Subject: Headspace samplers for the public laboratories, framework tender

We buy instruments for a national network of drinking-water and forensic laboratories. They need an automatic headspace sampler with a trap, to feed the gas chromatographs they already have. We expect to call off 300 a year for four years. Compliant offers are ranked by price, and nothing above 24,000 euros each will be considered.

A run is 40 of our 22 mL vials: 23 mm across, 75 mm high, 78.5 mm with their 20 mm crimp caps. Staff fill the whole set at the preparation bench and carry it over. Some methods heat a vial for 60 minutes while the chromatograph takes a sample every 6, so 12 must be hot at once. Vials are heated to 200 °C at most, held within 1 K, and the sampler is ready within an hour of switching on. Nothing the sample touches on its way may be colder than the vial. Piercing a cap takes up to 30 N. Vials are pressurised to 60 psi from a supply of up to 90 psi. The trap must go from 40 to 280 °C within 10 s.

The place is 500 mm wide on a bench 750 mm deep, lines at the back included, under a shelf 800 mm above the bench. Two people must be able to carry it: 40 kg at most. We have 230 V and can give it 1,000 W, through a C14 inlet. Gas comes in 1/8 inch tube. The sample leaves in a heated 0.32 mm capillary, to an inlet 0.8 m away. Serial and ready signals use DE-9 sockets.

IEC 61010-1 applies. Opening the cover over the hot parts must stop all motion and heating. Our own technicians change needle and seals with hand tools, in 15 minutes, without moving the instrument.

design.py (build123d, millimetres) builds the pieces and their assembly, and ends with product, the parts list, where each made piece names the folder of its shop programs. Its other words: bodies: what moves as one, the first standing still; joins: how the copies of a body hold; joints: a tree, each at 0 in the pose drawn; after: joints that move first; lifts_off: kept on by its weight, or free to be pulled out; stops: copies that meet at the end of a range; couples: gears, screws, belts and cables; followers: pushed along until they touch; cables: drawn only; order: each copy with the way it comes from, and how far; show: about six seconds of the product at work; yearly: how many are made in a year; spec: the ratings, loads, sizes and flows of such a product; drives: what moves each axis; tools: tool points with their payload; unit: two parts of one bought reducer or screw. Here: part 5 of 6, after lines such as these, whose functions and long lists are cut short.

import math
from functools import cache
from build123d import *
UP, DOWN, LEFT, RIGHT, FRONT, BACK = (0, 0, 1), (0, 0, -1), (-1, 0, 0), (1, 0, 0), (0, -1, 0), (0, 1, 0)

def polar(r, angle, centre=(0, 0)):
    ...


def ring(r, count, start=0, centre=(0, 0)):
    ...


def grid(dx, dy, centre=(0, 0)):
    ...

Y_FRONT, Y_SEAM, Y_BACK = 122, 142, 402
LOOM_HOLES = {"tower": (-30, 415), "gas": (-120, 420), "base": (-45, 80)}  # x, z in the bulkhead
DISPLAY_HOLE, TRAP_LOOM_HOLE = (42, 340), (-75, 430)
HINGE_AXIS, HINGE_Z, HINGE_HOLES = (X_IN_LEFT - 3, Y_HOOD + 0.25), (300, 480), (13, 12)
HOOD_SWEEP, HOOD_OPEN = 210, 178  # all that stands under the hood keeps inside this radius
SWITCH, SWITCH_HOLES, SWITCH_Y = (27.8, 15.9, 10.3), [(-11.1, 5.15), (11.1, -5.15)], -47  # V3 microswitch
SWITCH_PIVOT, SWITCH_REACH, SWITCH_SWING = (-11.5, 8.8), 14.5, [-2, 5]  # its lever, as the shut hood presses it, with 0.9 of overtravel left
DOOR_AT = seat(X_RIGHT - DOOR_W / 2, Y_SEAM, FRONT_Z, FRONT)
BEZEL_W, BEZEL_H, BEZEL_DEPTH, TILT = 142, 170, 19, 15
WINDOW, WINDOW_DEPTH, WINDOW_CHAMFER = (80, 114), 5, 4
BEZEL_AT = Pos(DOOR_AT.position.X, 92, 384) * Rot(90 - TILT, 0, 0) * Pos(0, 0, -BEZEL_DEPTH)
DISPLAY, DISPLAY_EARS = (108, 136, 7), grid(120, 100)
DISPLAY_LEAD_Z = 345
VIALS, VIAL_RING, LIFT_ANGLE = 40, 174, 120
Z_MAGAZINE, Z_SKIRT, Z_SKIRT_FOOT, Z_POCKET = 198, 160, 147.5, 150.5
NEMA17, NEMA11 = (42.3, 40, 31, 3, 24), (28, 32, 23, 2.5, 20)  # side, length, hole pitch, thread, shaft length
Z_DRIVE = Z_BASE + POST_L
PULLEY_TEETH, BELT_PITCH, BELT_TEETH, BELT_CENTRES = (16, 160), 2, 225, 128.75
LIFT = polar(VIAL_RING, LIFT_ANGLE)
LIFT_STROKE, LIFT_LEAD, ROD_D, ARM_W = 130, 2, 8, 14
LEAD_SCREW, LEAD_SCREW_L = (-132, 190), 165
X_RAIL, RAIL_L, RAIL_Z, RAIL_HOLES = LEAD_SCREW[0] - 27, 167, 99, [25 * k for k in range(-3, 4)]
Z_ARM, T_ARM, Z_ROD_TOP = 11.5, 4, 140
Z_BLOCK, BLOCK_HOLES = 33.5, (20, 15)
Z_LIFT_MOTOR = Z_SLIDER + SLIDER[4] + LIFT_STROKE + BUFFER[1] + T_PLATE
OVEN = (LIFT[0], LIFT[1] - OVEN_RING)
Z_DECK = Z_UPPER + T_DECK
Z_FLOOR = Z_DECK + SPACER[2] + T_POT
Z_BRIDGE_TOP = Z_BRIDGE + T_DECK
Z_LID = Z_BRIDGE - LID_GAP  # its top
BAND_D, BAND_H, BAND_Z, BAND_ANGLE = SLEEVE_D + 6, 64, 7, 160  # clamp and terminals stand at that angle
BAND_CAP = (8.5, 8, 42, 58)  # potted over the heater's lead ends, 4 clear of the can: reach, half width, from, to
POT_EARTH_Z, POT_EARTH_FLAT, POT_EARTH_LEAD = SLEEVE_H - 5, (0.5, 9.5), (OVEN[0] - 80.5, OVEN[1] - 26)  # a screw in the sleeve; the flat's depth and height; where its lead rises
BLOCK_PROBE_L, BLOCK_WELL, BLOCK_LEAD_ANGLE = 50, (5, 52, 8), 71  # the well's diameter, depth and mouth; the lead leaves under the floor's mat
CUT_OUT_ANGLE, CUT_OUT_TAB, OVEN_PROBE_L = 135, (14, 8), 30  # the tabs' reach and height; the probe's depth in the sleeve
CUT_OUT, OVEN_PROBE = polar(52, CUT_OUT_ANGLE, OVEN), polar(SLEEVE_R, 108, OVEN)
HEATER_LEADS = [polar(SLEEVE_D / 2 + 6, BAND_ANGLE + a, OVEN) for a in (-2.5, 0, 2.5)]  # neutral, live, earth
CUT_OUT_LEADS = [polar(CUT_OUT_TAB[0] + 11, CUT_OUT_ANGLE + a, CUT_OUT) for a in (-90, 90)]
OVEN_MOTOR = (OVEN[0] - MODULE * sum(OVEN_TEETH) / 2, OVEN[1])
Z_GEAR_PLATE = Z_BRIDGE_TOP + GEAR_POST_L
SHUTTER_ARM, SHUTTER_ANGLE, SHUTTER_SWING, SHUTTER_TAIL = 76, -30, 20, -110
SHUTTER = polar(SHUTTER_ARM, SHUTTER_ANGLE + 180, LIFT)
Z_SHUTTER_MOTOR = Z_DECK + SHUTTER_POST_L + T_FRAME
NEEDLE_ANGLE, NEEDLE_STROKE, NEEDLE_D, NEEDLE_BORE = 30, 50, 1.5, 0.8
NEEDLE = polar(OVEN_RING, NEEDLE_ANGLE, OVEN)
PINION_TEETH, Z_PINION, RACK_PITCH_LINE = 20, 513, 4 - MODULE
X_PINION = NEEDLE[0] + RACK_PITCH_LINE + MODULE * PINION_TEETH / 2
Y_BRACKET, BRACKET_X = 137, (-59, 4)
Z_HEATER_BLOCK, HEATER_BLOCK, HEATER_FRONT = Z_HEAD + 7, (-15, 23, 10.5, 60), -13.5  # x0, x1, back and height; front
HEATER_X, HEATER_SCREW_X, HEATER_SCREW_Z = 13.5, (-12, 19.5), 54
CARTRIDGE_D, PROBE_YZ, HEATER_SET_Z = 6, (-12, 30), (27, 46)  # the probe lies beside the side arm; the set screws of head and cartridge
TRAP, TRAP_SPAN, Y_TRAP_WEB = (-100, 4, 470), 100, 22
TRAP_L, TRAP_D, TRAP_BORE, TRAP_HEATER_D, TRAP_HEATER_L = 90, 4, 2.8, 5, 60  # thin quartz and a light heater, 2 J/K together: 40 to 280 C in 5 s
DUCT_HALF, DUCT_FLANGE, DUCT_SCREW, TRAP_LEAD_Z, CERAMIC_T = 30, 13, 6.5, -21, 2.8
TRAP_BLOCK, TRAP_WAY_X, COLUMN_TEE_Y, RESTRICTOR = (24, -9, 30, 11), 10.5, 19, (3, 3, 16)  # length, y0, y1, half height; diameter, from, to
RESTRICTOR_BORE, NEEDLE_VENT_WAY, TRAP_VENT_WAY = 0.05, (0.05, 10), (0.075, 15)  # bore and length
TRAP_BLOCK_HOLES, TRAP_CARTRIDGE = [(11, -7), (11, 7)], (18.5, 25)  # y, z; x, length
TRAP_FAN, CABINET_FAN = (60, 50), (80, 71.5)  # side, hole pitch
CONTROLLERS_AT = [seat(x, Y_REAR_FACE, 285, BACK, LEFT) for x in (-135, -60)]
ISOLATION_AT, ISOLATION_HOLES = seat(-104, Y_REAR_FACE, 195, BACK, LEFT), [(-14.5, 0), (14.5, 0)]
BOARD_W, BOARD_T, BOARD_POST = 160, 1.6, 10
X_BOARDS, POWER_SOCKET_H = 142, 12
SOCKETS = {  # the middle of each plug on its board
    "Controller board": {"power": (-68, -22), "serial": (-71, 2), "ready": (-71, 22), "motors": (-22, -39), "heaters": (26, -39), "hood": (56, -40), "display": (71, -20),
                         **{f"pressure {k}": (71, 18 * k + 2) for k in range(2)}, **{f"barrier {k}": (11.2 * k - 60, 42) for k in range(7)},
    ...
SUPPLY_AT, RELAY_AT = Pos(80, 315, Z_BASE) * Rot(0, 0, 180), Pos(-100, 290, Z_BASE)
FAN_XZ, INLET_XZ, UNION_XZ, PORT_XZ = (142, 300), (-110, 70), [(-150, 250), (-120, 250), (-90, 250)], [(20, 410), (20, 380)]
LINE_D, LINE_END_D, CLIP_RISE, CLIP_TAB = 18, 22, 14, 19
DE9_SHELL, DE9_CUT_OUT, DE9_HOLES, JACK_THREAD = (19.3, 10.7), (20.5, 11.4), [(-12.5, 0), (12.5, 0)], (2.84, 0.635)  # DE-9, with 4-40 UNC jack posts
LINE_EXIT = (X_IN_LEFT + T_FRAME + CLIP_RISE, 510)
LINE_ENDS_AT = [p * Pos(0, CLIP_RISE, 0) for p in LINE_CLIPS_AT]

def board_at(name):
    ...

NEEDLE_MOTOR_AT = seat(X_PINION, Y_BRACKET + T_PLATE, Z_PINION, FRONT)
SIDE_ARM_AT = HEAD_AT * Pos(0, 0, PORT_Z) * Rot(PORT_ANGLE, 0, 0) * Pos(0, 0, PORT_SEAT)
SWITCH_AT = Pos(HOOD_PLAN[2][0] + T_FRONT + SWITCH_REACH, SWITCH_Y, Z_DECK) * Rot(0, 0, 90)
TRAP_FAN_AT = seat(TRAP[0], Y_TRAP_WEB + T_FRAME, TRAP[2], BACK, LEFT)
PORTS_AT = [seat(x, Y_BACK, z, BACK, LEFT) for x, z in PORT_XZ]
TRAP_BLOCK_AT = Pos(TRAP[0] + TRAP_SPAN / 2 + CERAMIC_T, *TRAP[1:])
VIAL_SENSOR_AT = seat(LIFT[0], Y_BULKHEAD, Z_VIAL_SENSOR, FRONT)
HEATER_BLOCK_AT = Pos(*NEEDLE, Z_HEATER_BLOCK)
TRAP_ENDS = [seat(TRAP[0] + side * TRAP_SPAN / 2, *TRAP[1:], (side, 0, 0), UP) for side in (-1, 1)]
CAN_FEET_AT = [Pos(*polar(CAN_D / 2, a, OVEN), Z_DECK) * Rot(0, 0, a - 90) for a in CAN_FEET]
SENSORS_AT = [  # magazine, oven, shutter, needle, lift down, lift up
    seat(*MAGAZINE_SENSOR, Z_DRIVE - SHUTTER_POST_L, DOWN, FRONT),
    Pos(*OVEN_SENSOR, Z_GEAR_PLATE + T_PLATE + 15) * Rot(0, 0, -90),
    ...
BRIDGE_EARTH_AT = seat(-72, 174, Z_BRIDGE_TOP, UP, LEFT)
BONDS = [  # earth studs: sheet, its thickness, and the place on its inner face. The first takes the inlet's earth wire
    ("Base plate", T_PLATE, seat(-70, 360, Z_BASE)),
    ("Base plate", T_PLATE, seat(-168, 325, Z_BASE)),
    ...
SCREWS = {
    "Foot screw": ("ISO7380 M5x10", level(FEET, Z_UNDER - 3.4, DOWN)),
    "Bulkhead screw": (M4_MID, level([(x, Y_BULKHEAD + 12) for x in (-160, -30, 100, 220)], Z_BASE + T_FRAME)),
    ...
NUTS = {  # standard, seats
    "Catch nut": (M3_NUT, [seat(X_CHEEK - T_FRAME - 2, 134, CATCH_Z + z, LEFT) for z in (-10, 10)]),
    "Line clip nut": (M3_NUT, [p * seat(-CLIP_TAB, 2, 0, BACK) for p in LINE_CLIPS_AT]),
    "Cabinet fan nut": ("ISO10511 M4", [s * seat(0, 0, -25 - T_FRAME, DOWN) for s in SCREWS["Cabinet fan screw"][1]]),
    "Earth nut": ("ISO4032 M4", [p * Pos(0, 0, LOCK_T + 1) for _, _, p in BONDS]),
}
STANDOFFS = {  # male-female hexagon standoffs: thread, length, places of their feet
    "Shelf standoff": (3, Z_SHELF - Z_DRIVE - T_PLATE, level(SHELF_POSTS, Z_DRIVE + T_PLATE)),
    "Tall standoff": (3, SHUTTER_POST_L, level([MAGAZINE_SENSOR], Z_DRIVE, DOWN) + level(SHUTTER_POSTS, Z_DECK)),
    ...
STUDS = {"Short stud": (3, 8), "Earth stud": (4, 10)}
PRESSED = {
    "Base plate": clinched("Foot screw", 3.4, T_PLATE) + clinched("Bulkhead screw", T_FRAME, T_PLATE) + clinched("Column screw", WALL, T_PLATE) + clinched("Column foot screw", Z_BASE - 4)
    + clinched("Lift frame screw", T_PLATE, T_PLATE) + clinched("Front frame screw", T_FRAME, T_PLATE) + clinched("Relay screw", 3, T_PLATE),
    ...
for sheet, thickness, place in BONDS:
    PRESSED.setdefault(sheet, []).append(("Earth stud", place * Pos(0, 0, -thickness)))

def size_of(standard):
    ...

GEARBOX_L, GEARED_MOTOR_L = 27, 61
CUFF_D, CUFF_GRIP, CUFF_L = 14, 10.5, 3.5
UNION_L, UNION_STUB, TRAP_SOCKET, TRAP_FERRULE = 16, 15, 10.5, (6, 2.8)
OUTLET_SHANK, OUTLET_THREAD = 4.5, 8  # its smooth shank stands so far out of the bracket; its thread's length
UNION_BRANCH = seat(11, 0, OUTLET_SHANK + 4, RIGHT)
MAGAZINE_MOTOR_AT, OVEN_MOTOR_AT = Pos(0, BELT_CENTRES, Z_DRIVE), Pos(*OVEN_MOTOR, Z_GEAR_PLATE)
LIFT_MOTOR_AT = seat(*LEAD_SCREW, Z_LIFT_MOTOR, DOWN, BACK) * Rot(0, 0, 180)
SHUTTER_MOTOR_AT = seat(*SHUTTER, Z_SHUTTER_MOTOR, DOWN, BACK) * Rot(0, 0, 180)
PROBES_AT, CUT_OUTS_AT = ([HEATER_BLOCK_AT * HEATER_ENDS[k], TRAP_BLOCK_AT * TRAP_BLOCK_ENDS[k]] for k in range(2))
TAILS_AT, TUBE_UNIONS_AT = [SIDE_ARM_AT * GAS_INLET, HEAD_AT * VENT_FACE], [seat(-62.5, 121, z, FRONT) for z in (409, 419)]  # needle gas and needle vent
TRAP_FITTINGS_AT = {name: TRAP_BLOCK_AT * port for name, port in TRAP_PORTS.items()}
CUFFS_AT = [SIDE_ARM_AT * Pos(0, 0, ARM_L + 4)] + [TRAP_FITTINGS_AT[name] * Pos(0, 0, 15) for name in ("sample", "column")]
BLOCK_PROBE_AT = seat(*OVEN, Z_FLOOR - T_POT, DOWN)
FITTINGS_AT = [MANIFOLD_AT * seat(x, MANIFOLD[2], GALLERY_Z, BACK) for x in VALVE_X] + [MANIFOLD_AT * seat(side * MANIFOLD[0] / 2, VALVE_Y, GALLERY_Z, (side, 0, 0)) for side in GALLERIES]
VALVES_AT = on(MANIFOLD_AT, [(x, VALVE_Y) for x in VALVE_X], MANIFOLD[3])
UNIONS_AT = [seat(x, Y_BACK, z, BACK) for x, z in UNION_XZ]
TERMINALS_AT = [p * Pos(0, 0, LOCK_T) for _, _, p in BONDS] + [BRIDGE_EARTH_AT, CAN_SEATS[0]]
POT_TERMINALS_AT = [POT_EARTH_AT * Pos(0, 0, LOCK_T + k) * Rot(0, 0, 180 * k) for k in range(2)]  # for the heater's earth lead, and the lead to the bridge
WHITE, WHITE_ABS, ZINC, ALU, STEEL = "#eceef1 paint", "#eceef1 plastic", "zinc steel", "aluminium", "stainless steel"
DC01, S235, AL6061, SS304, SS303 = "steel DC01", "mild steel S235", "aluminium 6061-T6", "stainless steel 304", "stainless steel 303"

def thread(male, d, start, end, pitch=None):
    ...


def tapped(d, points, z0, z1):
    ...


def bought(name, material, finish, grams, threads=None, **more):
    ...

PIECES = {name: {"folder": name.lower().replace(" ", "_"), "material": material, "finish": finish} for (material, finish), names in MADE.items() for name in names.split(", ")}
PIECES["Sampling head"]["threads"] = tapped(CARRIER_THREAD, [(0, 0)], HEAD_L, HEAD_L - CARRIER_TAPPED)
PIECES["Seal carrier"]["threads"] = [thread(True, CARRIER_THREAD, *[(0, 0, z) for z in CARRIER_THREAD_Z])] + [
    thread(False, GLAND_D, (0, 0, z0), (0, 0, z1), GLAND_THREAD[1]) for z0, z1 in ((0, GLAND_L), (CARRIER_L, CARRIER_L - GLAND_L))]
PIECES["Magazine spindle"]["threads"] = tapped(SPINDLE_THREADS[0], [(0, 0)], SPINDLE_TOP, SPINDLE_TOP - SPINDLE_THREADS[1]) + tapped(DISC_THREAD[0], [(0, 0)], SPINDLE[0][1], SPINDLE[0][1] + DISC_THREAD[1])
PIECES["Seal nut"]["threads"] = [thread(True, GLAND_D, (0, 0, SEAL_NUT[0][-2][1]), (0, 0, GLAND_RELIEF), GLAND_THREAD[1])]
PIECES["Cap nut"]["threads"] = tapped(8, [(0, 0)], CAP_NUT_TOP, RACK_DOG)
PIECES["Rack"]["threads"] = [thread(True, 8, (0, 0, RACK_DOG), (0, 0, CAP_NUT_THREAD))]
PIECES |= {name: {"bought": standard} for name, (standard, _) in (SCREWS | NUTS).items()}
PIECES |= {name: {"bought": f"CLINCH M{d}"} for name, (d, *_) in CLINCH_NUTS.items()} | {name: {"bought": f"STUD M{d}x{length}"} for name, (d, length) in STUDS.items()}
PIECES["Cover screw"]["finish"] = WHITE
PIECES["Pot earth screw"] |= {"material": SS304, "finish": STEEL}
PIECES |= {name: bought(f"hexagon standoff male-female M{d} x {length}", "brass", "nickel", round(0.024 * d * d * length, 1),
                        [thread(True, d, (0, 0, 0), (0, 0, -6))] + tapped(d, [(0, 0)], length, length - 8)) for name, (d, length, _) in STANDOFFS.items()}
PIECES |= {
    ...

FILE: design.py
    **{name: bought("washer 4.3 x 10 x 1", SS304, STEEL, 0.5) for name in ("Rack stop washer", "Disc washer", "Oven foot washer")},
    "Trap outlet union": bought("reducing union with a smooth 8 mm shank, 4 mm compression M8 x 1 to two 1/16 inch ports", "stainless steel 316", STEEL, 17,
                                [thread(True, 8, (0, 0, OUTLET_THREAD - UNION_STUB), (0, 0, -UNION_STUB), 1)]),
    "Trap connector": bought("male connector M8 with metal seal, to 4 mm compression M8 x 1", "stainless steel 316", STEEL, 10,
                             [thread(True, 8, (0, 0, CERAMIC_T - 5), (0, 0, -UNION_STUB), 1), thread(True, 8, (0, 0, CERAMIC_T), (0, 0, CERAMIC_T + 5))]),
    "Trap nut": bought("compression nut M8 x 1 with graphite ferrule, for 4 mm tube", "stainless steel 316", STEEL, 4, [thread(False, 8, (0, 0, 5), (0, 0, 0), 1)]),
    "Trap fitting": bought("compression fitting M5 for 1/16 inch tube, with metal seal", "stainless steel 316", STEEL, 5, [thread(True, 5, (0, 0, 0), (0, 0, -4))]),
    "Restrictor": bought(f"press-in capillary restrictor 3 x 13, bore {RESTRICTOR_BORE}", "stainless steel 316", STEEL, 0.7),
    **{f"{name} vent restrictor": bought("compression fitting M8 for 1/16 inch tube, with seal, frit and a capillary restrictor {} x {}".format(*way), "stainless steel 316", STEEL, 9,
                                         [thread(True, 8, (0, 0, 0), (0, 0, -6))]) for name, way in (("Needle", NEEDLE_VENT_WAY), ("Trap", TRAP_VENT_WAY))},
    "Trap tube": bought("quartz trap tube 4 x 90, bore 2.8, packed with carbon sorbent", "glass", "clear", 1.5),
    "Trap heater": bought("low-mass clamp-on coil heater 4 x 60, 24 V 100 W, with two thermocouples", SS304, STEEL, 1.6),
    "Trap fan": bought("axial fan 60 x 60 x 25, 24 V 2 W, 38 m3/h", "PBT-GF30", "black plastic", 55),
    "Cabinet fan": bought("axial fan 80 x 80 x 25, 24 V 2.4 W, 64 m3/h", "PBT-GF30", "black plastic", 80),
    "Solenoid valve": bought("miniature manifold solenoid valve 2/2, M5 stud with face seal, 24 V 0.7 W, 7 bar", "brass", "nickel", 45, [thread(True, 5, (0, 0, 0), (0, 0, -4.5))]),
    "Isolation valve": bought("miniature solenoid valve 2/2, normally open, 1/16 inch compression ports, 24 V 0.7 W, 7 bar", "brass", "nickel", 75),
    "Tube fitting": bought("compression fitting M8 for 1/16 inch tube, with seal", "stainless steel 316", STEEL, 9, [thread(True, 8, (0, 0, 0), (0, 0, -6))]),
    "Pressure controller": bought("electronic pressure controller 0 to 60 psi, inlet up to 100 psi, 24 V 2 W", "aluminium", "#2f5f9e paint", 210),
    "Gas union": bought("bulkhead union M8, 1/8 to 1/16 inch compression", "stainless steel 316", STEEL, 11, [thread(True, 8, (0, 0, 0), (0, 0, -15))]),
    "Gas union nut": {"bought": "ISO4035 M8"},
    "Line clip": bought("P-clip 22", "PA6", "black plastic", 3),
    "Transfer line end": bought("end sleeve of a heated transfer line, 1.4 m, with sensor, thermal fuse and 0.32 mm capillary", "aluminium", ALU, 40),
    "Power supply": bought("enclosed power supply 24 V 450 W, 18.8 A, 225 x 124 x 41", "aluminium", ALU, 950, tapped(4, grid(150, 50), 0, 5)),
    "Solid state relay": bought("panel solid state relay 230 V 10 A, 24 V control", "PBT-GF30 V0", "black plastic", 100),
    "Mains inlet": bought("IEC appliance inlet with switch and fuse, C14, 10 A, snap-in, 2 mm", "PA6 V0", "black plastic", 25),
    "Earth terminal": bought("earth ring terminal M4", "copper", "tin", 1),
    "Pot earth terminal": bought("earth ring terminal M4, solid nickel, 650 C", "nickel", "nickel", 1),
    "Signal socket": bought("D-sub socket DE-9, panel mount", "steel", "nickel", 8),
    "Jack post": bought("D-sub jack post 4-40 UNC", "steel", "nickel", 0.7, [thread(True, JACK_THREAD[0], (0, 0, 0), (0, 0, -6.4), JACK_THREAD[1])]),
    "Jack nut": bought("hexagon nut 4-40 UNC, small pattern", "steel", "nickel", 0.2, [thread(False, JACK_THREAD[0], (0, 0, 0), (0, 0, 1.6), JACK_THREAD[1])]),
    "Loom grommet": bought("rubber grommet for a 40 mm hole, 2 mm panel", "rubber", "black rubber", 6),
    **{name: bought("rubber grommet for a 20 mm hole, 2 mm panel", "rubber", "black rubber", 2) for name in ("Display grommet", "Trap loom grommet")},
    "Trap grommet": bought("silicone grommet for a 10 mm hole, 2 mm panel", "silicone", "grey rubber", 0.5),
    "Trap support grommet": bought("silicone grommet for a 12 mm hole, 2 mm panel", "silicone", "grey rubber", 0.8),
    "Bridge grommet": bought("silicone grommet for an 8 mm hole, 8 mm panel", "silicone", "grey rubber", 0.7),
    "Line grommet": bought("rubber grommet for a 25 mm hole, 1 mm panel", "silicone", "grey rubber", 3),
}


def each(name, first=None, last=None):
    """The copies of a piece: all of a fastener, else the first, or first to last."""
    table = (SCREWS | NUTS | STANDOFFS).get(name)
    last = last or first or (len(table[-1]) if table else 1)
    return [f"{name}-{k}" for k in range(first or 1, last + 1)]


def copies(names):
    return [c for name in names.split(", ") for c in ([name] if name[-1].isdigit() or name[0] == "@" else each(name))]


def vector(v):
    return [round(c, 4) for c in v]


def way_of(place, way=UP):
    return vector((place * Pos(*way)).position - place.position)


def first(name):
    return [{"put": copies(name)}]


def put(names, way, travel, **more):
    return [{"put": names if isinstance(names, list) else copies(names), "from": vector(Vector(way).normalized()), "travel": travel, **more}]


def by_ways(ways, travel):
    """One step for each way; ways gives it for each copy."""
    return [step for way in sorted(set(map(tuple, ways.values()))) for step in put([c for c in ways if tuple(ways[c]) == way], way, travel)]


def drive(names):
    """Screws and nuts go on along their own axes."""
    steps = []
    for name in names.split(", "):
        standard, seats = (SCREWS | NUTS)[name]
        steps += by_ways({c: way_of(s) for c, s in zip(each(name), seats)}, size_of(standard)[1] + 4 if name in SCREWS else 12)
    return steps


def pressed_into(sheet):
    """Its clinch nuts and studs, each with the way that it comes from."""
    rows = [(host, piece, place) for host, hardware in PRESSED.items() for piece, place in hardware]
    return {f"{piece}-{[row[1] for row in rows[:k + 1]].count(piece)}": way_of(place, DOWN if piece in STUDS else UP) for k, (host, piece, place) in enumerate(rows) if host == sheet}


def bonds_of(sheet):
    """Washer, terminal and nut of each of its earth studs."""
    return {f"Earth {part}-{k}": way_of(place) for k, (host, _, place) in enumerate(BONDS, 1) if host == sheet for part in ("washer", "terminal", "nut")}


def fitted(sheet):
    """The first steps of a sheet: itself, what is pressed into it, and what goes on its earth studs."""
    ways = pressed_into(sheet)
    studs = {c: way for c, way in ways.items() if "stud" in c}
    return first(sheet) + by_ways({c: way for c, way in ways.items() if c not in studs}, 8) + by_ways(studs, 34) + [step for c, way in bonds_of(sheet).items() for step in put(c, way, 12)]


def group(name, *steps):
    return [{"group": name, "steps": sum(steps, [])}]


def spindle(name, shaft, k):
    """A shaft with its two bearings, in its housing."""
    rings = lambda n: f"Bearing inner ring-{n}, Bearing outer ring-{n}"
    return group(name + " shaft", first(shaft), put(rings(2 * k - 1), UP, 60), put(f"Bearing spacer-{k}", DOWN, 60), put(rings(2 * k), DOWN, 40)) + \
        group(name, first(f"Bearing housing-{k}"), put(f"@{name} shaft", DOWN, 100), put(f"Circlip-{k}", DOWN, 30))


BEHIND_SCREEN = way_of(BEZEL_AT, DOWN)
ORDER = [
    *fitted("Base plate"), *put(each("Rubber foot", 1, 4), DOWN, 20), *drive("Foot screw"), *put("Pillar", UP, 20), *drive("Pillar foot screw"), *put("Lift buffer-1", UP, 20),
    *group("bulkhead", fitted("Bulkhead"), put(each("Loom grommet", 1, 3) + copies("Display grommet, Trap loom grommet"), BACK, 15), put(each("Home switch light barrier", 5, 6) + ["Vial sensor-1"], FRONT, 25),
           drive("Lift sensor screw, Vial sensor screw"), put("Board standoff", BACK, 15)),
    *put("@bulkhead", UP, 30), *drive("Bulkhead screw"),
    *spindle("magazine spindle", "Magazine spindle", 1),
    *group("magazine hub", first("Magazine hub"), put("Drive pin", UP, 15)),
    *group("magazine drive", first("Drive plate"), put("@magazine spindle", DOWN, 50), drive("Magazine housing screw"), put("Magazine motor, Magazine motor rotor", DOWN, 30),
           drive("Magazine motor screw"), put(each("Post", 1, 4), DOWN, 20), drive("Drive plate screw"), put("Magazine index disc", DOWN, 15), put("Disc washer-1", DOWN, 10),
           put("Lock washer-1", DOWN, 10), drive("Magazine disc screw"), put("Tall standoff-1", DOWN, 15), put("Home switch light barrier-1", BACK, 15), drive("Magazine sensor screw"), put("Magazine pulley, Motor pulley", UP, 40),
           drive("Magazine pulley set screw, Motor pulley set screw"), [{"put": ["Belt-1"], "in_place": "wound"}], put("@magazine hub", UP, 25), drive("Magazine hub set screw"),
           put("Shelf standoff", UP, 15)),
    *put("@magazine drive", UP, 40), *drive("Drive post screw"),
    # lift
    *group("lift arm", first("Lift arm"), put("Lift rod", UP, 15), drive("Rod screw")),
    *group("slider", first("Lift slider"), put(each("Short dowel", 1, 2), DOWN, 10)),
    *group("lift", first("Lift frame"), put("Lift buffer-2", DOWN, 15), put("Lift rail, Lift rail carriage", RIGHT, 60), put(each("Rail screw", 3, 7), RIGHT, 12),
           put(each("Rail screw", 1, 2), RIGHT, 12, aside={"Lift rail carriage-1": [0, 0, 60]}), put("@slider", RIGHT, 40), drive("Slider screw"),
           put("Lift motor, Lift lead screw, Lift lead nut", UP, 175), drive("Lift motor screw, Lead nut screw"), put("@lift arm", DOWN, 20), drive("Arm screw"),
           put("Lift flag", BACK, 15), drive("Flag screw")),
    *put("@lift", UP, 200), *drive("Lift stay screw, Lift frame screw"),
    # lower cover
    *group("front bracket", fitted("Cover bracket-1")), *group("wing bracket", fitted("Cover bracket-2")),
    *group("lower cover", first("Shelf"), put("Lower front", RIGHT, 20), put("Wing", (-1, -1, 0), 20), put("Recess wall", UP, 100), put("@front bracket", DOWN, 30), put("@wing bracket", DOWN, 30)),
    *put("@lower cover", UP, 240), *drive("Shelf screw, Cover bracket screw"), *put("Column cover", DOWN, 140), *drive("Column screw"), *put("Column foot", DOWN, 20), *drive("Column foot screw"),
    # oven
    *group("oven pot", first("Oven floor"), put("Heater sleeve", UP, 20), put(each("Pot washer", 1, 6), DOWN, 8), drive("Oven floor screw"), put("Block probe", DOWN, 60)),
    *group("can", first("Oven can"), *[put(f"Can foot-{k}", way_of(p, BACK), 15) for k, p in enumerate(CAN_FEET_AT, 1)], put("Can label", FRONT, 15)),
    *group("shutter blade", first("Shutter blade"), put("Shutter hub", UP, 15)),
    *group("shutter", first("Shutter plate"), put("Shutter motor, Shutter motor rotor", UP, 30), drive("Shutter motor screw"), put("@shutter blade", DOWN, 20), drive("Shutter set screw")),
    *group("deck", first("Oven deck"), put("Load port", UP, 15), put("Floor insulation", UP, 30), put(each("Tall standoff", 2, 3) + ["Sensor standoff-2"], UP, 15), put("@shutter", UP, 40),
           drive("Shutter plate screw"), put("Home switch light barrier-3", (*polar(1, SHUTTER_TAIL), 0), 12), drive("Shutter sensor screw"), put(each("Ceramic spacer", 1, 3), UP, 25),
           put("@oven pot", UP, 70), put(each("Oven foot collar", 1, 3), UP, 10), put(each("Oven foot washer", 1, 3), UP, 10), drive("Oven foot screw"),
           put("Band heater", UP, 90), put("Wall insulation", UP, 105),
           *[put(c, LEFT, 15) for c in ("Oven earth washer-1", *each("Pot earth terminal", 1, 2), "Oven earth washer-2")], drive("Pot earth screw"),
           put("@can", UP, 130), put("Earth terminal-10", UP, 10), put(each("Oven earth washer", 3, 4), UP, 10), drive("Can screw"), put(each("Oven post", 1, 3), UP, 20), drive("Oven post screw")),
    {"put": ["@deck"], "path": [[0, 0, 5], [0, -300, 0]]}, *put("Hood interlock switch, Hood interlock lever", UP, 15), *drive("Deck screw, Pillar top screw, Hood switch screw"),
    *group("hot vial", first("Heated vial"), put("Pierced vial cap", UP, 12)), *put("@hot vial", UP, 105),
    *spindle("oven spindle", "Oven shaft", 2),
    *group("oven drive", first("Gear plate"), put("@oven spindle", DOWN, 40), drive("Oven housing screw"), put("Oven motor, Oven motor rotor", DOWN, 30), drive("Oven motor screw"),
           put("Oven pinion", UP, 25), drive("Oven pinion set screw")),
    *group("oven rotor", first("Oven block"), put("Oven hub", UP, 15), put(each("Lock washer", 3, 5), UP, 10), drive("Block screw")),
    *group("lid", first("Oven lid"), put("Thermal cut-out", UP, 15), drive("Cut-out screw")),
    *put("@oven rotor", UP, 110), *put("@lid", UP, 50), *put(each("Pot washer", 7, 12), UP, 8), *drive("Oven lid screw"), *put("Oven probe", UP, 50), *put("Lid insulation", UP, 40),
    *group("bridge", first("Bridge"), put(each("Bridge grommet", 1, 4), UP, 15), put("Earth terminal-9", UP, 10), put("Lock washer-6", UP, 10), drive("Earth screw"),
           put("Gear plate standoff", UP, 15), put("@oven drive", UP, 30), drive("Gear plate screw")),
    *put("@bridge", UP, 40), *drive("Bridge screw"), *put("Cross pin", RIGHT, 25), *drive("Oven hub set screw"),
    # needle unit and trap
    *group("seals", first("Seal carrier"), put("Lower carrier O-ring", DOWN, 20), put("Upper carrier O-ring", DOWN, 60),
           *[put(c, DOWN, 16) for c in copies("Seal spacer-2, Needle O-ring-2, Seal spacer-1, Needle O-ring-1, Guide ring-1, Seal nut-1")],
           *[put(c, UP, 16) for c in copies("Seal spacer-3, Needle O-ring-3, Guide ring-2, Seal nut-2")]),
    *group("head", first("Sampling head"), put("Side arm", way_of(SIDE_ARM_AT), 15), put("Heater block", DOWN, 65), put("Cartridge heater", UP, 65),
           drive("Heater block set screw"), put("Temperature probe-1", LEFT, 12), put("Head thermal cut-out-1", RIGHT, 12), put("Capillary nut", way_of(SIDE_ARM_AT), 12)),
    *group("needle", first("Needle tube"), put("Needle tip", DOWN, 8), put("Needle stem", UP, 8), put("Needle head", UP, 8)),
    *group("needle motor", first("Needle motor, Needle motor output"), put("Needle pinion", FRONT, 25), drive("Needle pinion set screw")),
    *group("needle unit", first("Needle bracket"), put(each("Short dowel", 3, 4) + each("Long dowel", 1, 2) + each("Ceramic washer", 1, 2) + ["Hot label-1"], FRONT, 15), put("@head", FRONT, 30),
           drive("Heater block screw"), put("Rack housing", FRONT, 20), [{"put": ["@seals"], "path": [[0, 0, 69.5], [0, -60, 0]]}],  # the way that the seals are changed
           put("Cap nut", FRONT, 25), put("@needle", UP, 190), put("Rack", UP, 60), put("Rack stop washer", UP, 10), drive("Rack stop screw"),
           put("@needle motor", BACK, 40), drive("Gearbox screw"), put("Code disc", FRONT, 10), put("Code washer", FRONT, 10), drive("Code disc screw"),
           put("Home switch light barrier-4", RIGHT, 15), drive("Needle sensor screw")),
    {"put": ["@needle unit"], "path": [[0, 0, 35], [150, 0, 0]]}, *drive("Needle bracket screw"), *put(each("Tube union", 1, 2), FRONT, 40), *put("Sleeve cuff-1", way_of(SIDE_ARM_AT), 12),
    *put("Oven gear", UP, 25), *drive("Gear set screw"), *put("Oven index disc", UP, 15), *put("Disc washer-2", UP, 10), *put("Lock washer-2", UP, 10), *drive("Oven disc screw"),
    *put("Sensor standoff-1", UP, 15), *put("Home switch light barrier-2", BACK, 15), *drive("Oven sensor screw"),
    *group("trap block", first("Trap block"), put("Restrictor, Trap block heater", BACK, 35), put("Trap connector", LEFT, 12), drive("Trap block set screw"), put("Temperature probe-2", RIGHT, 12),
           put("Head thermal cut-out-2", DOWN, 12), by_ways({f"Trap fitting-{k}": way_of(p) for k, p in enumerate(TRAP_FITTINGS_AT.values(), 1)}, 10),
           put("Sleeve cuff-2", DOWN, 12), put("Sleeve cuff-3", UP, 12), put("Hot label-2", FRONT, 12)),
    *group("trap support", first("Trap support"), put("Trap support grommet", LEFT, 10)),
    *group("trap", fitted("Trap bracket"), put("Trap fan", BACK, 20), drive("Trap fan screw"), put("Trap grommet", LEFT, 10), put(each("Ceramic washer", 3, 4), RIGHT, 10), put("@trap block", RIGHT, 30),
           drive("Trap block screw"), put("Trap nut-2", LEFT, 12), put("Trap nut-1, Trap heater", FRONT, 30), put("Trap tube", LEFT, 110), put("@trap support", LEFT, 10),
           put("Trap outlet union", LEFT, 25), put(each("Trap support washer", 1, 2), LEFT, 8), drive("Trap support screw"), put("Trap guard", FRONT, 45), drive("Trap guard screw")),
    *put("@trap", UP, 40), *drive("Trap bracket screw"),
    # tower and fronts
    *group("left cheek", fitted("Left cheek"), put("Line clip-2", RIGHT, 15), put("Line clip nut-2", RIGHT, 10)),
    *put("@left cheek", LEFT, 40), *put(each("Cheek foot screw", 1, 2), UP, 300), *put("Transfer line end-2", BACK, 40),
    *group("welded cheek", fitted("Right cheek"), put("Finger cup", LEFT, 15)), *group("right cheek", first("@welded cheek"), put("Magnetic catch", LEFT, 15), drive("Catch nut")),
    {"put": ["@right cheek"], "path": [[0, 0, 55], [20, -6, 0], [0, 0, 300]]}, *put(each("Cheek foot screw", 3, 4), UP, 300), *drive("Cheek screw, Roof screw"), *put("Stub", UP, 55), *drive("Stub screw"),
    *group("screen", first("Bezel"), put("Touch display", BEHIND_SCREEN, 25), drive("Display screw"), put("Wedge", BEHIND_SCREEN, 15), drive("Bezel screw")),
    *group("upper front", first("Upper front"), put("@screen", FRONT, 25), drive("Wedge screw")),
    *group("front", fitted("Front frame"), put("Display grommet-2", BACK, 15), put("@upper front, Fascia", FRONT, 20), drive("Front screw"), put("Hot label-3", FRONT, 12)),
    *put("@front", UP, 240), *drive("Front frame screw, Front frame side screw"),
    # gas and electrics
    *group("manifold", first("Manifold"), put(each("Solenoid valve", 1, 5), BACK, 12), put(copies("Needle vent restrictor, Trap vent restrictor") + each("Tube fitting", 1, 3), UP, 12),
           put("Tube fitting-4", LEFT, 12), put("Tube fitting-5", RIGHT, 12)),
    *put("@manifold", BACK, 30), *put(each("Pressure controller", 1, 2) + copies("Isolation valve, Controller board, Motor board, Heater board"), BACK, 30),
    *put("Power supply, Solid state relay", UP, 30), *drive("Manifold screw, Pressure controller screw, Isolation valve screw, Board screw, Supply screw, Relay screw"),
    *group("rear panel", fitted("Rear panel"), put("Cabinet fan", FRONT, 30), put(["Mains inlet-1", *each("Signal socket", 1, 2), *each("Gas union", 1, 3)], BACK, 40),
           put(each("Gas union nut", 1, 3), FRONT, 15), put("Line clip-1", BACK, 15), put("Line clip nut-1", BACK, 10), drive("Cabinet fan screw, Cabinet fan nut"),
           put(each("Jack post", 1, 4), BACK, 12), put(each("Jack nut", 1, 4), FRONT, 12), put("Transfer line end-1", UP, 45)),
    *put("@rear panel", BACK, 50), *drive("Rear panel screw"),
    # covers
    *group("left panel", fitted("Left panel")), *group("side panel", fitted("Side panel")),
    *put("@left panel", LEFT, 20), *put("@side panel", (1, 0, 1), 20), *put(each("Cover washer", 1, 6), RIGHT, 10), *put(each("Cover washer", 7, 12), LEFT, 10),
    *drive("Cover screw, Top screw"), *group("tower cover", fitted("Tower cover"), put("Line grommet", BACK, 15)), {"put": ["@tower cover"], "path": [[0, 0, 4], [0, 90, 0]]},
    *drive("Tower cover screw"),
    *group("hood", fitted("Hood"), put("Air baffle", UP, 130), put("Hood top", UP, 15), put("Hood floor", DOWN, 15), put("Striker", BACK, 15)),
    *put("@hood", FRONT, 190), *put("Hinge fixed leaf-1, Hinge moving leaf-1, Hinge pin-1", LEFT, 15), *put("Hinge fixed leaf-2, Hinge moving leaf-2, Hinge pin-2", LEFT, 15), *drive("Hinge screw, Hood screw"),
    # the loaded magazine goes in low under the hood and down on its hub
    *group("hub cap", first("Hub cap bolt"), put("Hub cap", UP, 20)),
    *group("magazine", first("Skirt"), put("Magazine", UP, 20), drive("Skirt screw"), put(each("Vial", 1, VIALS), UP, 55), put(each("Vial cap", 1, VIALS), UP, 12), put("@hub cap", UP, 60)),
    {"put": ["@magazine"], "path": [[0, 0, 6], [0, -400, 0]]},
]

JOINS = [
    *[[f"{a}-1", f"{b}-1", "weld"] for a, b in (  # TIG, dressed flush where it shows
        ("Hood top", "Hood"), ("Hood floor", "Hood"), ("Air baffle", "Hood"), ("Striker", "Hood"), ("Finger cup", "Right cheek"), ("Lower front", "Shelf"), ("Wing", "Shelf"),
        ("Recess wall", "Shelf"), ("Shutter hub", "Shutter blade"))],
    ["Cover bracket-1", "Lower front-1", "weld"], ["Cover bracket-2", "Wing-1", "weld"], *[[c, "Oven can-1", "weld"] for c in each("Can foot", 1, 2)],
    *[[c, *copies(sheet), "press"] for sheet in PRESSED for c in pressed_into(sheet)],
    *[[f"{a}-1", f"{b}-1", "braze"] for a, b in (("Side arm", "Sampling head"), ("Needle tip", "Needle tube"), ("Needle stem", "Needle tube"), ("Needle head", "Needle stem"))],
    *[[f"Bearing inner ring-{k}", "Magazine spindle-1" if k < 3 else "Oven shaft-1", "press"] for k in range(1, 5)],
    ["Drive pin-1", "Magazine hub-1", "press"], ["Cross pin-1", "Oven hub-1", "press"], ["Restrictor-1", "Trap block-1", "press"], ["Hub cap-1", "Hub cap bolt-1", "overmould"],
    *[[c, "Lift slider-1", "press"] for c in each("Short dowel", 1, 2)], *[[c, "Needle bracket-1", "press"] for c in each("Short dowel", 3, 4) + each("Long dowel", 1, 2)],
    ["Lift buffer-1", "Base plate-1", "glue"], ["Lift buffer-2", "Lift frame-1", "glue"], ["Mains inlet-1", "Rear panel-1", "snap"],
    *[[f"Hinge pin-{k}", f"Hinge fixed leaf-{k}", "rests"] for k in (1, 2)],
    ["Hot label-1", "Needle bracket-1", "glue"], ["Hot label-2", "Trap block-1", "glue"], ["Hot label-3", "Fascia-1", "glue"], ["Can label-1", "Oven can-1", "glue"],
    ["Band heater-1", "Heater sleeve-1", "clamp"], ["Trap heater-1", "Trap tube-1", "clamp"], *[[f"Line clip-{k}", f"Transfer line end-{k}", "clamp"] for k in (1, 2)],
    *[[c, nut, "press"] for c, nut in zip(each("Sleeve cuff", 1, 3), ("Capillary nut-1", "Trap fitting-1", "Trap fitting-3"))],
    *[[f"Vial cap-{k}", f"Vial-{k}", "crimp"] for k in range(1, VIALS + 1)], ["Pierced vial cap-1", "Heated vial-1", "crimp"],
    *[[f"Vial-{k}", "Skirt-1", "rests"] for k in range(2, VIALS + 1)],
]

# ---------------------------------------------------------------- cables and tubes
# Rails. Mains: 230 V, 4.4 A, from the inlet, fused T 6.3 A; its switch breaks both poles, and so stops all drives and heaters.
#   Earth: inlet, stud on the base, supply, oven bridge; rear, side and left panels, tower, its cover and the hood each have a stud and a lead.
#   From the bridge, a lead goes to a screw in the heater sleeve, which also takes the band heater's own earth lead, and one to a foot of the can; all three in glass-fibre braid.
#   Lid and floor bear on serrated washers.
#   24 V, 18.8 A, from the supply: a red and a black wire to each board (heaters 12.3 A, motors 2.5 A, controller 0.4 A). 5 V, 1 A, from the controller's converter.
# Plugs: each kind of lead has its own series or pin count, so that none fits a socket with other pins.
# Motors: a driver each on the motor board (a DRV8825 for the oven, an A4988 for the others), by a four-core lead; the controller's enable line cuts all five.
#   Their trimmers are set to, r.m.s. in each phase: magazine 0.55 A, lift 0.4 A, shutter 0.67 A, needle 0.9 A, oven 1.4 A.
# Hood interlock: two wires to the controller board. Gates there, not the processor, cut the motors and drop the heater board's safety relay while the hood is open or a wire is broken.
#   A service link on that board, behind the screwed side panel, bridges the switch.
# Home switches and vial sensor: seven, three cores each, to the controller. Pt1000 of oven block, sleeve, head, trap block, link and line: two cores each, to its 24-bit converters.
#   The oven block's error sets the sleeve's temperature, up to 230 C, and the sleeve's error sets the band heater's power.
#   The trap's two thermocouples: four cores, to an amplifier each. The processor regulates on the first; at 450 C the second trips a latch, which holds the safety relay open until the mains is switched off.
# Heaters of trap (4.2 A), line (3.5 A), head (2.1 A), trap block (1.3 A) and link (0.8 A): behind the safety relay, a fuse and a MOSFET each, two cores.
#   Head and block have a cut-out, line and link a thermal fuse. The link is the two heating sleeves, with their cuffs, between head, trap block and line.
# Six valves (a switch array) and two fans (a MOSFET each): two cores each, behind a 1 A fuse.
# Band heater (2.2 A): live, relay, cut-out, heater, neutral, all in glass-fibre braid; the safety relay feeds the relay's input. Pressure controllers, display and signal sockets: the controller.
_ = None  # in a way: this coordinate stays
Y_LOOM, Y_TOWER_LOOM, X_LEFT_LANE, X_RIGHT_LANE = 262, 186, -170, 12
SPOTS = [(0, 0), *ring(5.6, 6, 90), *ring(11, 12, 90), polar(11, 24), polar(11, 37)]  # side by side in a grommet
BLACK, GREY, RED, BROWN, BLUE, EARTHED, GLASS = "black rubber", "grey plastic", "red plastic", "brown plastic", "blue plastic", "#8cb43c plastic", "#e8e2d0 plastic"


def spot(place, x=0, y=0, z=0):
    return tuple((place * Pos(x, y, z)).position)


def cable(d, finish, *way):
    """From corner to corner, each rounded to three and a third diameters."""
    corners = [Vector(way[0])]
    for point in way[1:]:
        corners.append(Vector(*[old if new is None else new for old, new in zip(corners[-1], point)]))
    heads = [(b - a).normalized() for a, b in zip(corners, corners[1:])]
    through = [(corners[0], heads[0])]
    for corner, a, b in zip(corners[1:], heads, heads[1:]):
        half, r = math.radians(a.get_angle(b)) / 2, d / 0.3
        if half > 0.01:
            through += [(corner - a * r * math.tan(half), a), (corner + (b - a).normalized() * r * (1 / math.cos(half) - 1), (a + b).normalized()), (corner + b * r * math.tan(half), b)]
    through.append((corners[-1], heads[-1]))
    return {"d": d, "finish": finish, "through": [["frame", [round(c, 2) for c in p], vector(head)] for p, head in through]}


def socket(board, name, dx=0, dy=0):
    x, y = SOCKETS[board + " board"][name]
    return spot(board_at(board + " board"), x + dx, y + dy, BOARD_T + POWER_SOCKET_H * (name == "power"))


def grommet(hole, k):
    return LOOM_HOLES[hole][0] + SPOTS[k][0], LOOM_HOLES[hole][1] + SPOTS[k][1]


def loom(hole, k, d, finish, start, *way):
    """From a socket along the loom behind the bulkhead, forward through place k of a grommet, and on."""
    x, z = grommet(hole, k)
    rise = [(_, _, z)] if abs(z - start[2]) > 7 * d else []
    return cable(d, finish, start, (_, Y_LOOM + SPOTS[k][0], _), *rise, (x, _, z), *way)


def into(end, *free):
    """The last corners of a way: it takes the end's coordinates one after the other, in this order of axes."""
    return [tuple(end[i] if "xyz"[i] in axes else None for i in range(3)) for axes in free]


def plug(place, side=NEMA17[0], length=NEMA17[1]):
    return spot(place, 0, -side / 2 - 4, 4 - length)


def supply(k):
    """Terminals 0 to 8: live, neutral, earth, three minus, three plus."""
    return spot(SUPPLY_AT, 99, 9.5 * k - 38, 16)


def lug(k, along=12):
    """On the barrel of an earth terminal: 0 to 7 as in BONDS, 8 on the bridge, 9 on the can."""
    return spot(TERMINALS_AT[k], along, 0, 4)


def relay(x, y):
    return spot(RELAY_AT, 22 * x, 12.7 * y, 25)


def mains_to_oven(k, finish, start, *way):
    x, z = grommet("tower", k)
    return cable(2.8, finish, start, (_, _, 110 + 4 * k), (x, 380 - 6 * k, _), (_, _, z), *way)


def small_loom(k, start, *way):
    """From a socket forward through place k of the small grommet, and on."""
    x, z = polar(3.6, (60, 120, 0, 180, 240, 300)[k], TRAP_LOOM_HOLE)
    return cable(2, GLASS, start, (_, Y_LOOM + 14 + 3 * k, _), (_, _, z), (x, _, _), *way)


def block_lead(k, start, y, *way):
    """Over the oven's gears, and across at y to the trap block."""
    return small_loom(k, start, (_, 200 - 3 * k, _), (_, _, 499 - 3 * k), (_, y, _), *way)


def gas_line(k, start, *way):
    x, z = grommet("gas", k)
    return cable(1.6, STEEL, start, (_, _, z - 14), (x, 256, _), (_, _, z), *way)


INLET_TABS = [(INLET_XZ[0] + x, Y_BACK - 32, INLET_XZ[1] - 13.5) for x in (-7, 7, 0)]
CUT_OUT_TABS = [(*polar(CUT_OUT_TAB[0], CUT_OUT_ANGLE + a, CUT_OUT), Z_LID + CUT_OUT_TAB[1]) for a in (-90, 90)]
HEATER_TABS = [(*p, Z_FLOOR + BAND_Z + BAND_CAP[3]) for p in HEATER_LEADS]
POT_LUGS = [spot(p, 16, 0, 2.5) for p in POT_TERMINALS_AT]
BARRIER_TOPS, BARRIER_BACKS = [spot(s, 8, 0, 13) for s in SENSORS_AT], [spot(s, 4, 0, 9) for s in SENSORS_AT]
OUTLETS = [spot(p, z=15) for p in FITTINGS_AT]
CONTROLLER_PORTS = [[spot(p, x, -8, 50) for x in (14, -14)] for p in CONTROLLERS_AT]
GAS_INLETS = [spot(p, z=-15) for p in UNIONS_AT]
TRAP_OUTLET = [spot(TRAP_ENDS[0] * UNION_BRANCH), spot(TRAP_ENDS[0], z=OUTLET_SHANK + UNION_L)]
TRAP_INLET = {name: spot(p, z=15) for name, p in TRAP_FITTINGS_AT.items()}
CUFF_ENDS, LINK_LEADS = [spot(p, z=CUFF_L) for p in CUFFS_AT], [spot(CUFFS_AT[2], *polar(CUFF_D / 2, a), z) for a, z in ((120, -6), (60, -9))]
ISOLATION_PORTS = [spot(ISOLATION_AT, 0, y, 10) for y in (-20, 20)]
CARTRIDGE_LEADS = [spot(HEATER_BLOCK_AT, HEATER_X, y, HEATER_BLOCK[3]) for y in (1.2, -1.2)]
BLOCK_LEADS = [spot(TRAP_BLOCK_AT, TRAP_CARTRIDGE[0], TRAP_BLOCK[2], z) for z in (1.2, -1.2)]
HEAD_CUT_OUT_TABS, BLOCK_CUT_OUT_TABS = ([spot(p, x, y, 16) for x in (-4, 4)] for p, y in zip(CUT_OUTS_AT, (2.4, -2.4)))
CABLES = [
    # mains and earth
    *[cable(2.8, finish, INLET_TABS[k], (_, y, _), (_, _, 84 + 6 * k), *into(supply(k), "xy", "z")) for k, finish, y in ((0, BROWN, 354), (1, BLUE, 346))],
    cable(2.8, EARTHED, INLET_TABS[2], (_, 335, _), *into(lug(0), "xy", "z")),
    cable(2.8, EARTHED, spot(TERMINALS_AT[0], 16, 0, 2.5), (-40, _, _), (_, _, 60), *into(supply(2), "xy", "z")),
    cable(2.8, BROWN, spot(SUPPLY_AT, 103, -38, 16), (_, _, 70), *into(relay(-1, 1), "xy", "z")),
    mains_to_oven(9, BROWN, relay(-1, -1), (_, 192, _), *into((*CUT_OUT_LEADS[0], CUT_OUT_TABS[0][2]), "x", "y", "z"), CUT_OUT_TABS[0]),
    cable(2.8, GLASS, CUT_OUT_TABS[1], (*CUT_OUT_LEADS[1], _), *into(HEATER_TABS[1], "xy", "z")),
    mains_to_oven(10, BLUE, spot(SUPPLY_AT, 103, -28.5, 16), (_, 196, _), *into(HEATER_TABS[0], "x", "y", "z")),
    mains_to_oven(13, EARTHED, lug(0, 9.5), (_, 190, _), *into(lug(8), "xy", "z")),
    cable(2.5, EARTHED, HEATER_TABS[2], (_, _, POT_LUGS[0][2]), POT_LUGS[0]),
    cable(2.5, EARTHED, POT_LUGS[1], (*POT_EARTH_LEAD, _), (_, _, 392), (_, lug(8)[1], _), (-125, _, _), (-105, _, Z_BRIDGE_TOP + 2.5), spot(BRIDGE_EARTH_AT, 16, 0, 2.5)),
    cable(2.5, EARTHED, spot(TERMINALS_AT[9], 16, 0, 2.5), (_, 200, _), (_, _, 391), *into(lug(8, 9), "x", "y", "z")),
    *[cable(2.8, EARTHED, lug(1, 9.5 + 2.8 * j), *into(lug(k), *free)) for j, (k, *free) in enumerate(((2, "z", "y", "x"), (4, "z", "x", "y")))],
    cable(2.8, EARTHED, lug(1, 15), (_, _, 400), *into(lug(3), "xy", "z")),
    cable(2.8, EARTHED, lug(8, 15), (_, _, 396), (_, 183, 452), (-160, _, _), *into(lug(6, 9.5), "yz", "x")),
    cable(2.8, EARTHED, lug(5), *into(lug(6, 12.5), "yz", "x")),
    {"d": 2.8, "finish": EARTHED, "through": [  # it twists along the hinge; its plug, and 250 of slack tied up on the hood's wall, aren't drawn
        ["frame", spot(TERMINALS_AT[6], 16, 0, 2.5), FRONT], ["frame", (-180, 114, 464), FRONT], ["frame", (-181, 103, 452), DOWN],
        ["hood", (-183, 101, 439), DOWN], ["hood", (-184, 90, 428), FRONT], ["hood", spot(TERMINALS_AT[7], 16, 0, 2.5), FRONT]]},
    # 24 V
    *[cable(d, finish, supply(first_terminal + k), (_, _, 70 + 16 * k + 8 * side), (socket(board, "power")[0], 270 + 10 * k + 2 * side, _), *into(socket(board, "power", dy=2.5 * side), "z", "y"))
      for k, (board, d) in enumerate((("Heater", 3), ("Motor", 2.2), ("Controller", 2.2))) for first_terminal, finish, side in ((3, BLACK, -1), (6, RED, 1))],
    # from board to board, and to the rear panel
    cable(5, GREY, socket("Controller", "motors"), (_, 256, _), *into(socket("Motor", "control"), "z", "y")),
    cable(5, GREY, socket("Controller", "heaters"), (_, 284, _), *into(socket("Heater", "control"), "z", "y")),
    *[cable(3.5, GREY, socket("Controller", name), (_, 345, _), *into(spot(p, z=-8), "xz", "y")) for name, p in zip(("ready", "serial"), PORTS_AT)],
    cable(3.5, GREY, socket("Controller", "display"), (_, 252, _), (DISPLAY_HOLE[0], _, DISPLAY_HOLE[1]), (_, 180, _), (DOOR_AT.position.X, _, DISPLAY_LEAD_Z), (_, 118, _),
          spot(BEZEL_AT, 0, -37, BEZEL_DEPTH - WINDOW_DEPTH - DISPLAY[2])),
    cable(2.5, BLACK, socket("Heater", "cabinet fan"), (_, 387, _), (_, _, FAN_XZ[1] - 25), (FAN_XZ[0] - CABINET_FAN[0] / 2, _, _)),
    *[cable(1.5, finish, socket("Heater", "relay", dy=1.25 * side), (_, 250 + side, _), (relay(1, side)[0], _, _), (_, _, 58 + side), *into(relay(1, side), "y", "z")) for finish, side in ((RED, 1), (BLACK, -1))],
    *[cable(2.5, BLACK, socket("Heater", f"valve {k}"), (_, 290 + 3 * k, _), (20 - 3 * k, _, _), (_, _, 318 - 3 * k), *into(spot(p, z=31), "x", "z", "y")) for k, p in enumerate(VALVES_AT)],
    cable(2.5, BLACK, socket("Heater", "valve 5"), (_, 305, _), *into(spot(ISOLATION_AT, z=47), "x", "z", "y")),
    *[cable(3.5, GREY, socket("Controller", f"pressure {k}"), (_, 312 + 5 * k, _), *into(spot(p, 0, 10, 47), "x", "z", "y")) for k, p in enumerate(CONTROLLERS_AT)],
    # under the magazine
    loom("base", 2, 4, BLACK, socket("Motor", "magazine"), (_, 84, _), *into(plug(MAGAZINE_MOTOR_AT), "xz", "y")),
    loom("base", 11, 3, GREY, socket("Controller", "barrier 0"), (_, 68, _), *into(BARRIER_BACKS[0], "xz", "y")),
    loom("base", 7, 4, BLACK, socket("Motor", "lift"), (_, LEAD_SCREW[1], _), (-93, _, _), *into(plug(LIFT_MOTOR_AT), "z", "x")),
    *[loom("base", k, 3, GREY, socket("Controller", f"barrier {n}"), (_, 186, _), *into(BARRIER_TOPS[n], "x", "z", "y")) for k, n in ((13, 4), (0, 5))],
    loom("base", 1, 3, GREY, socket("Controller", "barrier 6"), *into(spot(VIAL_SENSOR_AT, 0, -6, 16.5), "y", "x", "z")),
    # in the tower
    loom("tower", 7, 4, BLACK, socket("Motor", "needle"), *into(plug(NEEDLE_MOTOR_AT, length=GEARED_MOTOR_L), "y", "xz")),
    loom("tower", 3, 4, BLACK, socket("Motor", "oven"), (_, Y_TOWER_LOOM - 6, _), (X_LEFT_LANE, _, _), (_, 42, _), *into(plug(OVEN_MOTOR_AT), "xz", "y")),
    loom("tower", 11, 4, BLACK, socket("Motor", "shutter"), (_, 194, _), (-112, _, _), *into(plug(SHUTTER_MOTOR_AT, *NEMA11[:2]), "yz", "x")),
    loom("tower", 8, 3, GREY, socket("Controller", "barrier 1"), (_, Y_TOWER_LOOM, _), *into(BARRIER_BACKS[1], "x", "z", "y")),
    loom("tower", 12, 3, GREY, socket("Controller", "barrier 2"), (_, Y_TOWER_LOOM + 2, _), *into(BARRIER_TOPS[2], "x", "y", "z")),
    loom("tower", 18, 3, GREY, socket("Controller", "barrier 3"), (_, Y_TOWER_LOOM, _), (X_RIGHT_LANE, _, _), *into(BARRIER_BACKS[3], "y", "z", "x")),
    loom("tower", 14, 2.5, GLASS, socket("Controller", "sleeve sensor"), *into((*OVEN_PROBE, Z_LID + 8), "y", "x", "z")),
    loom("tower", 4, 2.5, GLASS, socket("Controller", "head sensor"), (_, Y_TOWER_LOOM - 10, _), (-62, _, _), (-62, 155, _), (-80, 140, Z_HEATER_BLOCK + PROBE_YZ[1]),
         *into(spot(PROBES_AT[0], z=8), "y", "x")),
    small_loom(5, socket("Controller", "oven sensor"), (_, 204.5, _), (OVEN[0] + (204.5 - OVEN[1]) / math.tan(math.radians(BLOCK_LEAD_ANGLE)), _, _), (_, _, Z_DECK + 3),
               *into(spot(BLOCK_PROBE_AT, z=8), "xy", "z")),
    loom("tower", 19, 2, GLASS, socket("Heater", "head", -2), (_, Y_TOWER_LOOM - 5, _), (X_RIGHT_LANE - 1, _, 440), *into(CARTRIDGE_LEADS[0], "y", "x", "z")),
    loom("tower", 20, 2, GLASS, socket("Heater", "head", 2), (_, Y_TOWER_LOOM - 5, _), (X_RIGHT_LANE + 2, _, 436), (_, 142, _), *into(HEAD_CUT_OUT_TABS[1], "xy", "z")),
    cable(2, GLASS, HEAD_CUT_OUT_TABS[0], (_, _, 432), *into(CARTRIDGE_LEADS[1], "xy", "z")),
    *[loom("tower", k, d, GLASS, start, (_, y, _), (x, _, _), (_, 40, _), (_, _, TRAP[2] + TRAP_LEAD_Z), *into((TRAP[0] + along, TRAP[1] + aside, TRAP[2] - TRAP_HEATER_D / 2), "y", "x", "z"))
      for k, d, start, x, y, along, aside in ((2, 3.5, socket("Heater", "trap"), X_LEFT_LANE - 6, Y_TOWER_LOOM - 1, -22, 1.5), (0, 2.5, socket("Controller", "trap sensor"), X_LEFT_LANE - 10, Y_TOWER_LOOM - 10, 0, -1.8))],
    block_lead(0, socket("Heater", "block", -2), 66, *into(BLOCK_LEADS[0], "x", "z", "y")),
    block_lead(1, socket("Heater", "block", 2), 70, *into(BLOCK_CUT_OUT_TABS[0], "x", "z", "y")),
    cable(2, GLASS, BLOCK_CUT_OUT_TABS[1], (_, 52, _), *into(BLOCK_LEADS[1], "xz", "y")),
    block_lead(2, socket("Controller", "block sensor"), 62, (spot(PROBES_AT[1], z=15)[0], _, _), *into(spot(PROBES_AT[1], z=8), "z", "y", "x")),
    *[block_lead(k, start, y, *into(end, "x", "y")) for k, start, y, end in ((3, socket("Heater", "link"), 58, LINK_LEADS[0]), (4, socket("Controller", "link sensor"), 54, LINK_LEADS[1]))],
    loom("tower", 1, 2.5, BLACK, socket("Heater", "trap fan"), (_, Y_TOWER_LOOM - 14, _), (X_LEFT_LANE + 3, _, _), (_, 36, _), *into(spot(TRAP_FAN_AT, TRAP_FAN[0] / 2, -14, 12), "z", "x")),
    *[loom("tower", k, 1.5, finish, socket("Controller", "hood", 1.25 * side), (_, Y_TOWER_LOOM - 18, _), (-60, _, 400 + side), (X_LEFT_LANE - 13, _, _), (_, 4, _), (-112, -10, _), (-84, _, _),
           *into(spot(SWITCH_AT, *tab, SWITCH[2] - 2.75), "xy", "z"))
      for k, finish, side, tab in ((15, RED, -1, (19, -1.5)), (16, BLACK, 1, (-9, -13)))],
    *[loom("tower", k, d, GLASS, start, (_, y, _), (x, _, _), (_, _, LINE_EXIT[1]), *into(spot(LINE_ENDS_AT[1], 0, LINE_END_D / 2, z), "y", "x"))
      for k, d, start, x, y, z in ((6, 3.5, socket("Heater", "line"), -100, 197, -20), (5, 2.5, socket("Controller", "line sensor"), -95, 201, -13))],
    # gas: carrier and trap gas through their pressure controllers, and the vent
    *[cable(1.6, STEEL, GAS_INLETS[k], (_, 340, _), *into(CONTROLLER_PORTS[k][0], "xz", "y")) for k in range(2)],
    cable(1.6, STEEL, CONTROLLER_PORTS[0][1], (_, 278, _), (_, _, 322), (-182, _, _), *into(OUTLETS[5], "y", "z", "x")),
    cable(1.6, STEEL, OUTLETS[6], (-14, _, _), (_, 355, _), *into(GAS_INLETS[2], "xz", "y")),
    # needle gas and needle vent, each by a union to a tail that is brazed into the side arm or the head
    *[gas_line(k, start, (_, y, _), (union.position.X, _, _), (_, 165, _), (_, 145, union.position.Z), spot(union, z=-11))
      for k, start, y, union in zip((5, 6), (OUTLETS[2], OUTLETS[0]), (204, 207), TUBE_UNIONS_AT)],
    *[cable(1.6, STEEL, spot(union, z=11), (_, 99, _), *into(spot(tail, z=z), "x", "y", "z"), spot(tail)) for tail, union, z in zip(TAILS_AT, TUBE_UNIONS_AT, (2.5, 3.5))],
    # the dry purge; the column's isolation flow, which its valve shuts only while the trap desorbs; at the trap's outlet, the vent, and the gas that flushes the sample back to the column
    gas_line(0, OUTLETS[3], (_, 205, _), (_, _, 517.5), *into(TRAP_INLET["purge"], "y", "x", "z")),
    cable(1.6, STEEL, CONTROLLER_PORTS[1][1], (_, 278, _), (_, _, 160), *into(ISOLATION_PORTS[0], "y", "x", "z")),
    cable(1.6, STEEL, ISOLATION_PORTS[1], (_, _, 232), (_, 283, _), (_, _, grommet("gas", 3)[1]), (grommet("gas", 3)[0], _, _), (_, 199, _), (_, _, 521), (_, 58, _),
          *into(TRAP_INLET["isolation"], "x", "z", "y")),
    gas_line(2, OUTLETS[1], (_, 202, _), (_, _, 533), *into(TRAP_OUTLET[0], "y", "x", "z")),
    gas_line(1, OUTLETS[4], (_, 202, _), (_, _, 490), (-158, 170, _), (_, 80, _), (-183, 50, _), *into(TRAP_OUTLET[1], "y", "z", "x")),
    # the sample: head, trap block, heated line. Each short tube lies in a heating sleeve, whose cuffs cover the nuts; two wires join the two sleeves
    # The heated line is drawn with its free end parked on the rear panel; about 0.5 m of its 1.4 m isn't drawn
    cable(6, GLASS, CUFF_ENDS[0], spot(CUFFS_AT[0], z=20), *into(CUFF_ENDS[1], "xy", "z")),
    cable(6, GLASS, CUFF_ENDS[2], (_, _, 525), (LINE_EXIT[0], _, _), (_, 55, _), (_, 85, LINE_EXIT[1]), spot(LINE_ENDS_AT[1], z=30)),
    *[cable(1.5, GLASS, spot(CUFFS_AT[2], CUFF_D / 2, 0, z), (x, _, _), *into(spot(CUFFS_AT[1], CUFF_D / 2, 0, z), "z", "y", "x")) for x, z in ((-13, -1.5), (-15, -3.5))],
    cable(LINE_D, "#d8d8d4 plastic", spot(LINE_ENDS_AT[1], z=-25), (_, 475, _), (_, _, 200), *into(spot(LINE_ENDS_AT[0], z=-25), "xy", "z")),
]

product = {
    "name": "Headspace autosampler with 40-vial magazine and trap",
    "yearly": 300,
    "pieces": PIECES,
    "bodies": {
        "frame": ["Base plate-1"],
        "hood": copies("Hood, Hood top, Hood floor, Air baffle, Striker, Hinge moving leaf-1, Hinge moving leaf-2, Hood screw") + [*pressed_into("Hood"), *bonds_of("Hood")],
        "magazine": copies("Magazine spindle, Bearing inner ring-1, Bearing inner ring-2, Magazine pulley, Magazine pulley set screw, Magazine hub, Magazine hub set screw, Drive pin, "
                           "Magazine index disc, Disc washer-1, Lock washer-1, Magazine disc screw, Magazine, Skirt, Skirt screw, Hub cap, Hub cap bolt") + each("Vial", 2, VIALS) + each("Vial cap", 2, VIALS),
        "interlock": copies("Hood interlock lever"),
        "magazine rotor": copies("Magazine motor rotor, Motor pulley, Motor pulley set screw"),
        "vial": copies("Vial-1, Vial cap-1"),
        "lift": copies("Lift slider, Lift rail carriage, Slider screw, Lift lead nut, Lead nut screw, Lift arm, Arm screw, Lift rod, Rod screw, Lift flag, Flag screw") + each("Short dowel", 1, 2),
        "lift screw": copies("Lift lead screw"),
        "shutter": copies("Shutter motor rotor, Shutter hub, Shutter blade, Shutter set screw"),
        "oven": copies("Oven shaft, Bearing inner ring-3, Bearing inner ring-4, Oven hub, Oven hub set screw, Oven block, Block screw, Oven gear, Gear set screw, Oven index disc, "
                       "Cross pin, Disc washer-2, Oven disc screw, Heated vial, Pierced vial cap") + each("Lock washer", 2, 5),
        "oven rotor": copies("Oven motor rotor, Oven pinion, Oven pinion set screw"),
        "needle": copies("Rack, Rack stop washer, Rack stop screw, Cap nut, Needle head, Needle stem, Needle tube, Needle tip"),
        "needle pinion": copies("Needle motor output, Needle pinion, Needle pinion set screw, Code disc, Code washer, Code disc screw"),
    },
    "joins": JOINS,
    "joints": [  # the controller turns the magazine only with the lift down, and the oven only with the lift down and the needle at rest
        {"name": "magazine", "type": "hinge", "on": "frame", "moves": "magazine", "at": [0, 0, Z_DRIVE], "axis": UP},
        {"name": "magazine rotor", "type": "hinge", "on": "frame", "moves": "magazine rotor", "at": [0, BELT_CENTRES, Z_DRIVE], "axis": UP},
        {"name": "shutter", "type": "hinge", "on": "frame", "moves": "shutter", "at": [*SHUTTER, Z_SHUTTER_MOTOR], "axis": UP, "range": [0, SHUTTER_SWING]},
        {"name": "lift", "type": "slide", "on": "frame", "moves": "lift", "at": [X_RAIL + 6, LEAD_SCREW[1], Z_BLOCK], "axis": UP, "range": [0, LIFT_STROKE], "after": {"shutter": SHUTTER_SWING}},
        {"name": "lift screw", "type": "hinge", "on": "frame", "moves": "lift screw", "at": [*LEAD_SCREW, Z_LIFT_MOTOR], "axis": DOWN},
        {"name": "vial", "type": "slide", "on": "magazine", "moves": "vial", "at": [*LIFT, Z_POCKET], "axis": UP, "range": [0, Z_ROD_TOP + LIFT_STROKE - Z_POCKET], "lifts_off": True,
         "after": {"shutter": SHUTTER_SWING}},
        {"name": "oven", "type": "hinge", "on": "frame", "moves": "oven", "at": [*OVEN, Z_GEAR_PLATE], "axis": UP},
        {"name": "oven rotor", "type": "hinge", "on": "frame", "moves": "oven rotor", "at": [*OVEN_MOTOR, Z_GEAR_PLATE], "axis": UP},
        {"name": "needle", "type": "slide", "on": "frame", "moves": "needle", "at": [*NEEDLE, Z_PINION], "axis": DOWN, "range": [0, NEEDLE_STROKE]},
        {"name": "needle pinion", "type": "hinge", "on": "frame", "moves": "needle pinion", "at": [X_PINION, Y_BRACKET, Z_PINION], "axis": FRONT},
        {"name": "hood", "type": "hinge", "on": "frame", "moves": "hood", "at": [*HINGE_AXIS, HINGE_Z[0]], "axis": DOWN, "range": [0, HOOD_OPEN]},
        {"name": "interlock", "type": "hinge", "on": "frame", "moves": "interlock", "at": vector(spot(SWITCH_AT, *SWITCH_PIVOT)), "axis": UP, "range": SWITCH_SWING},
    ],
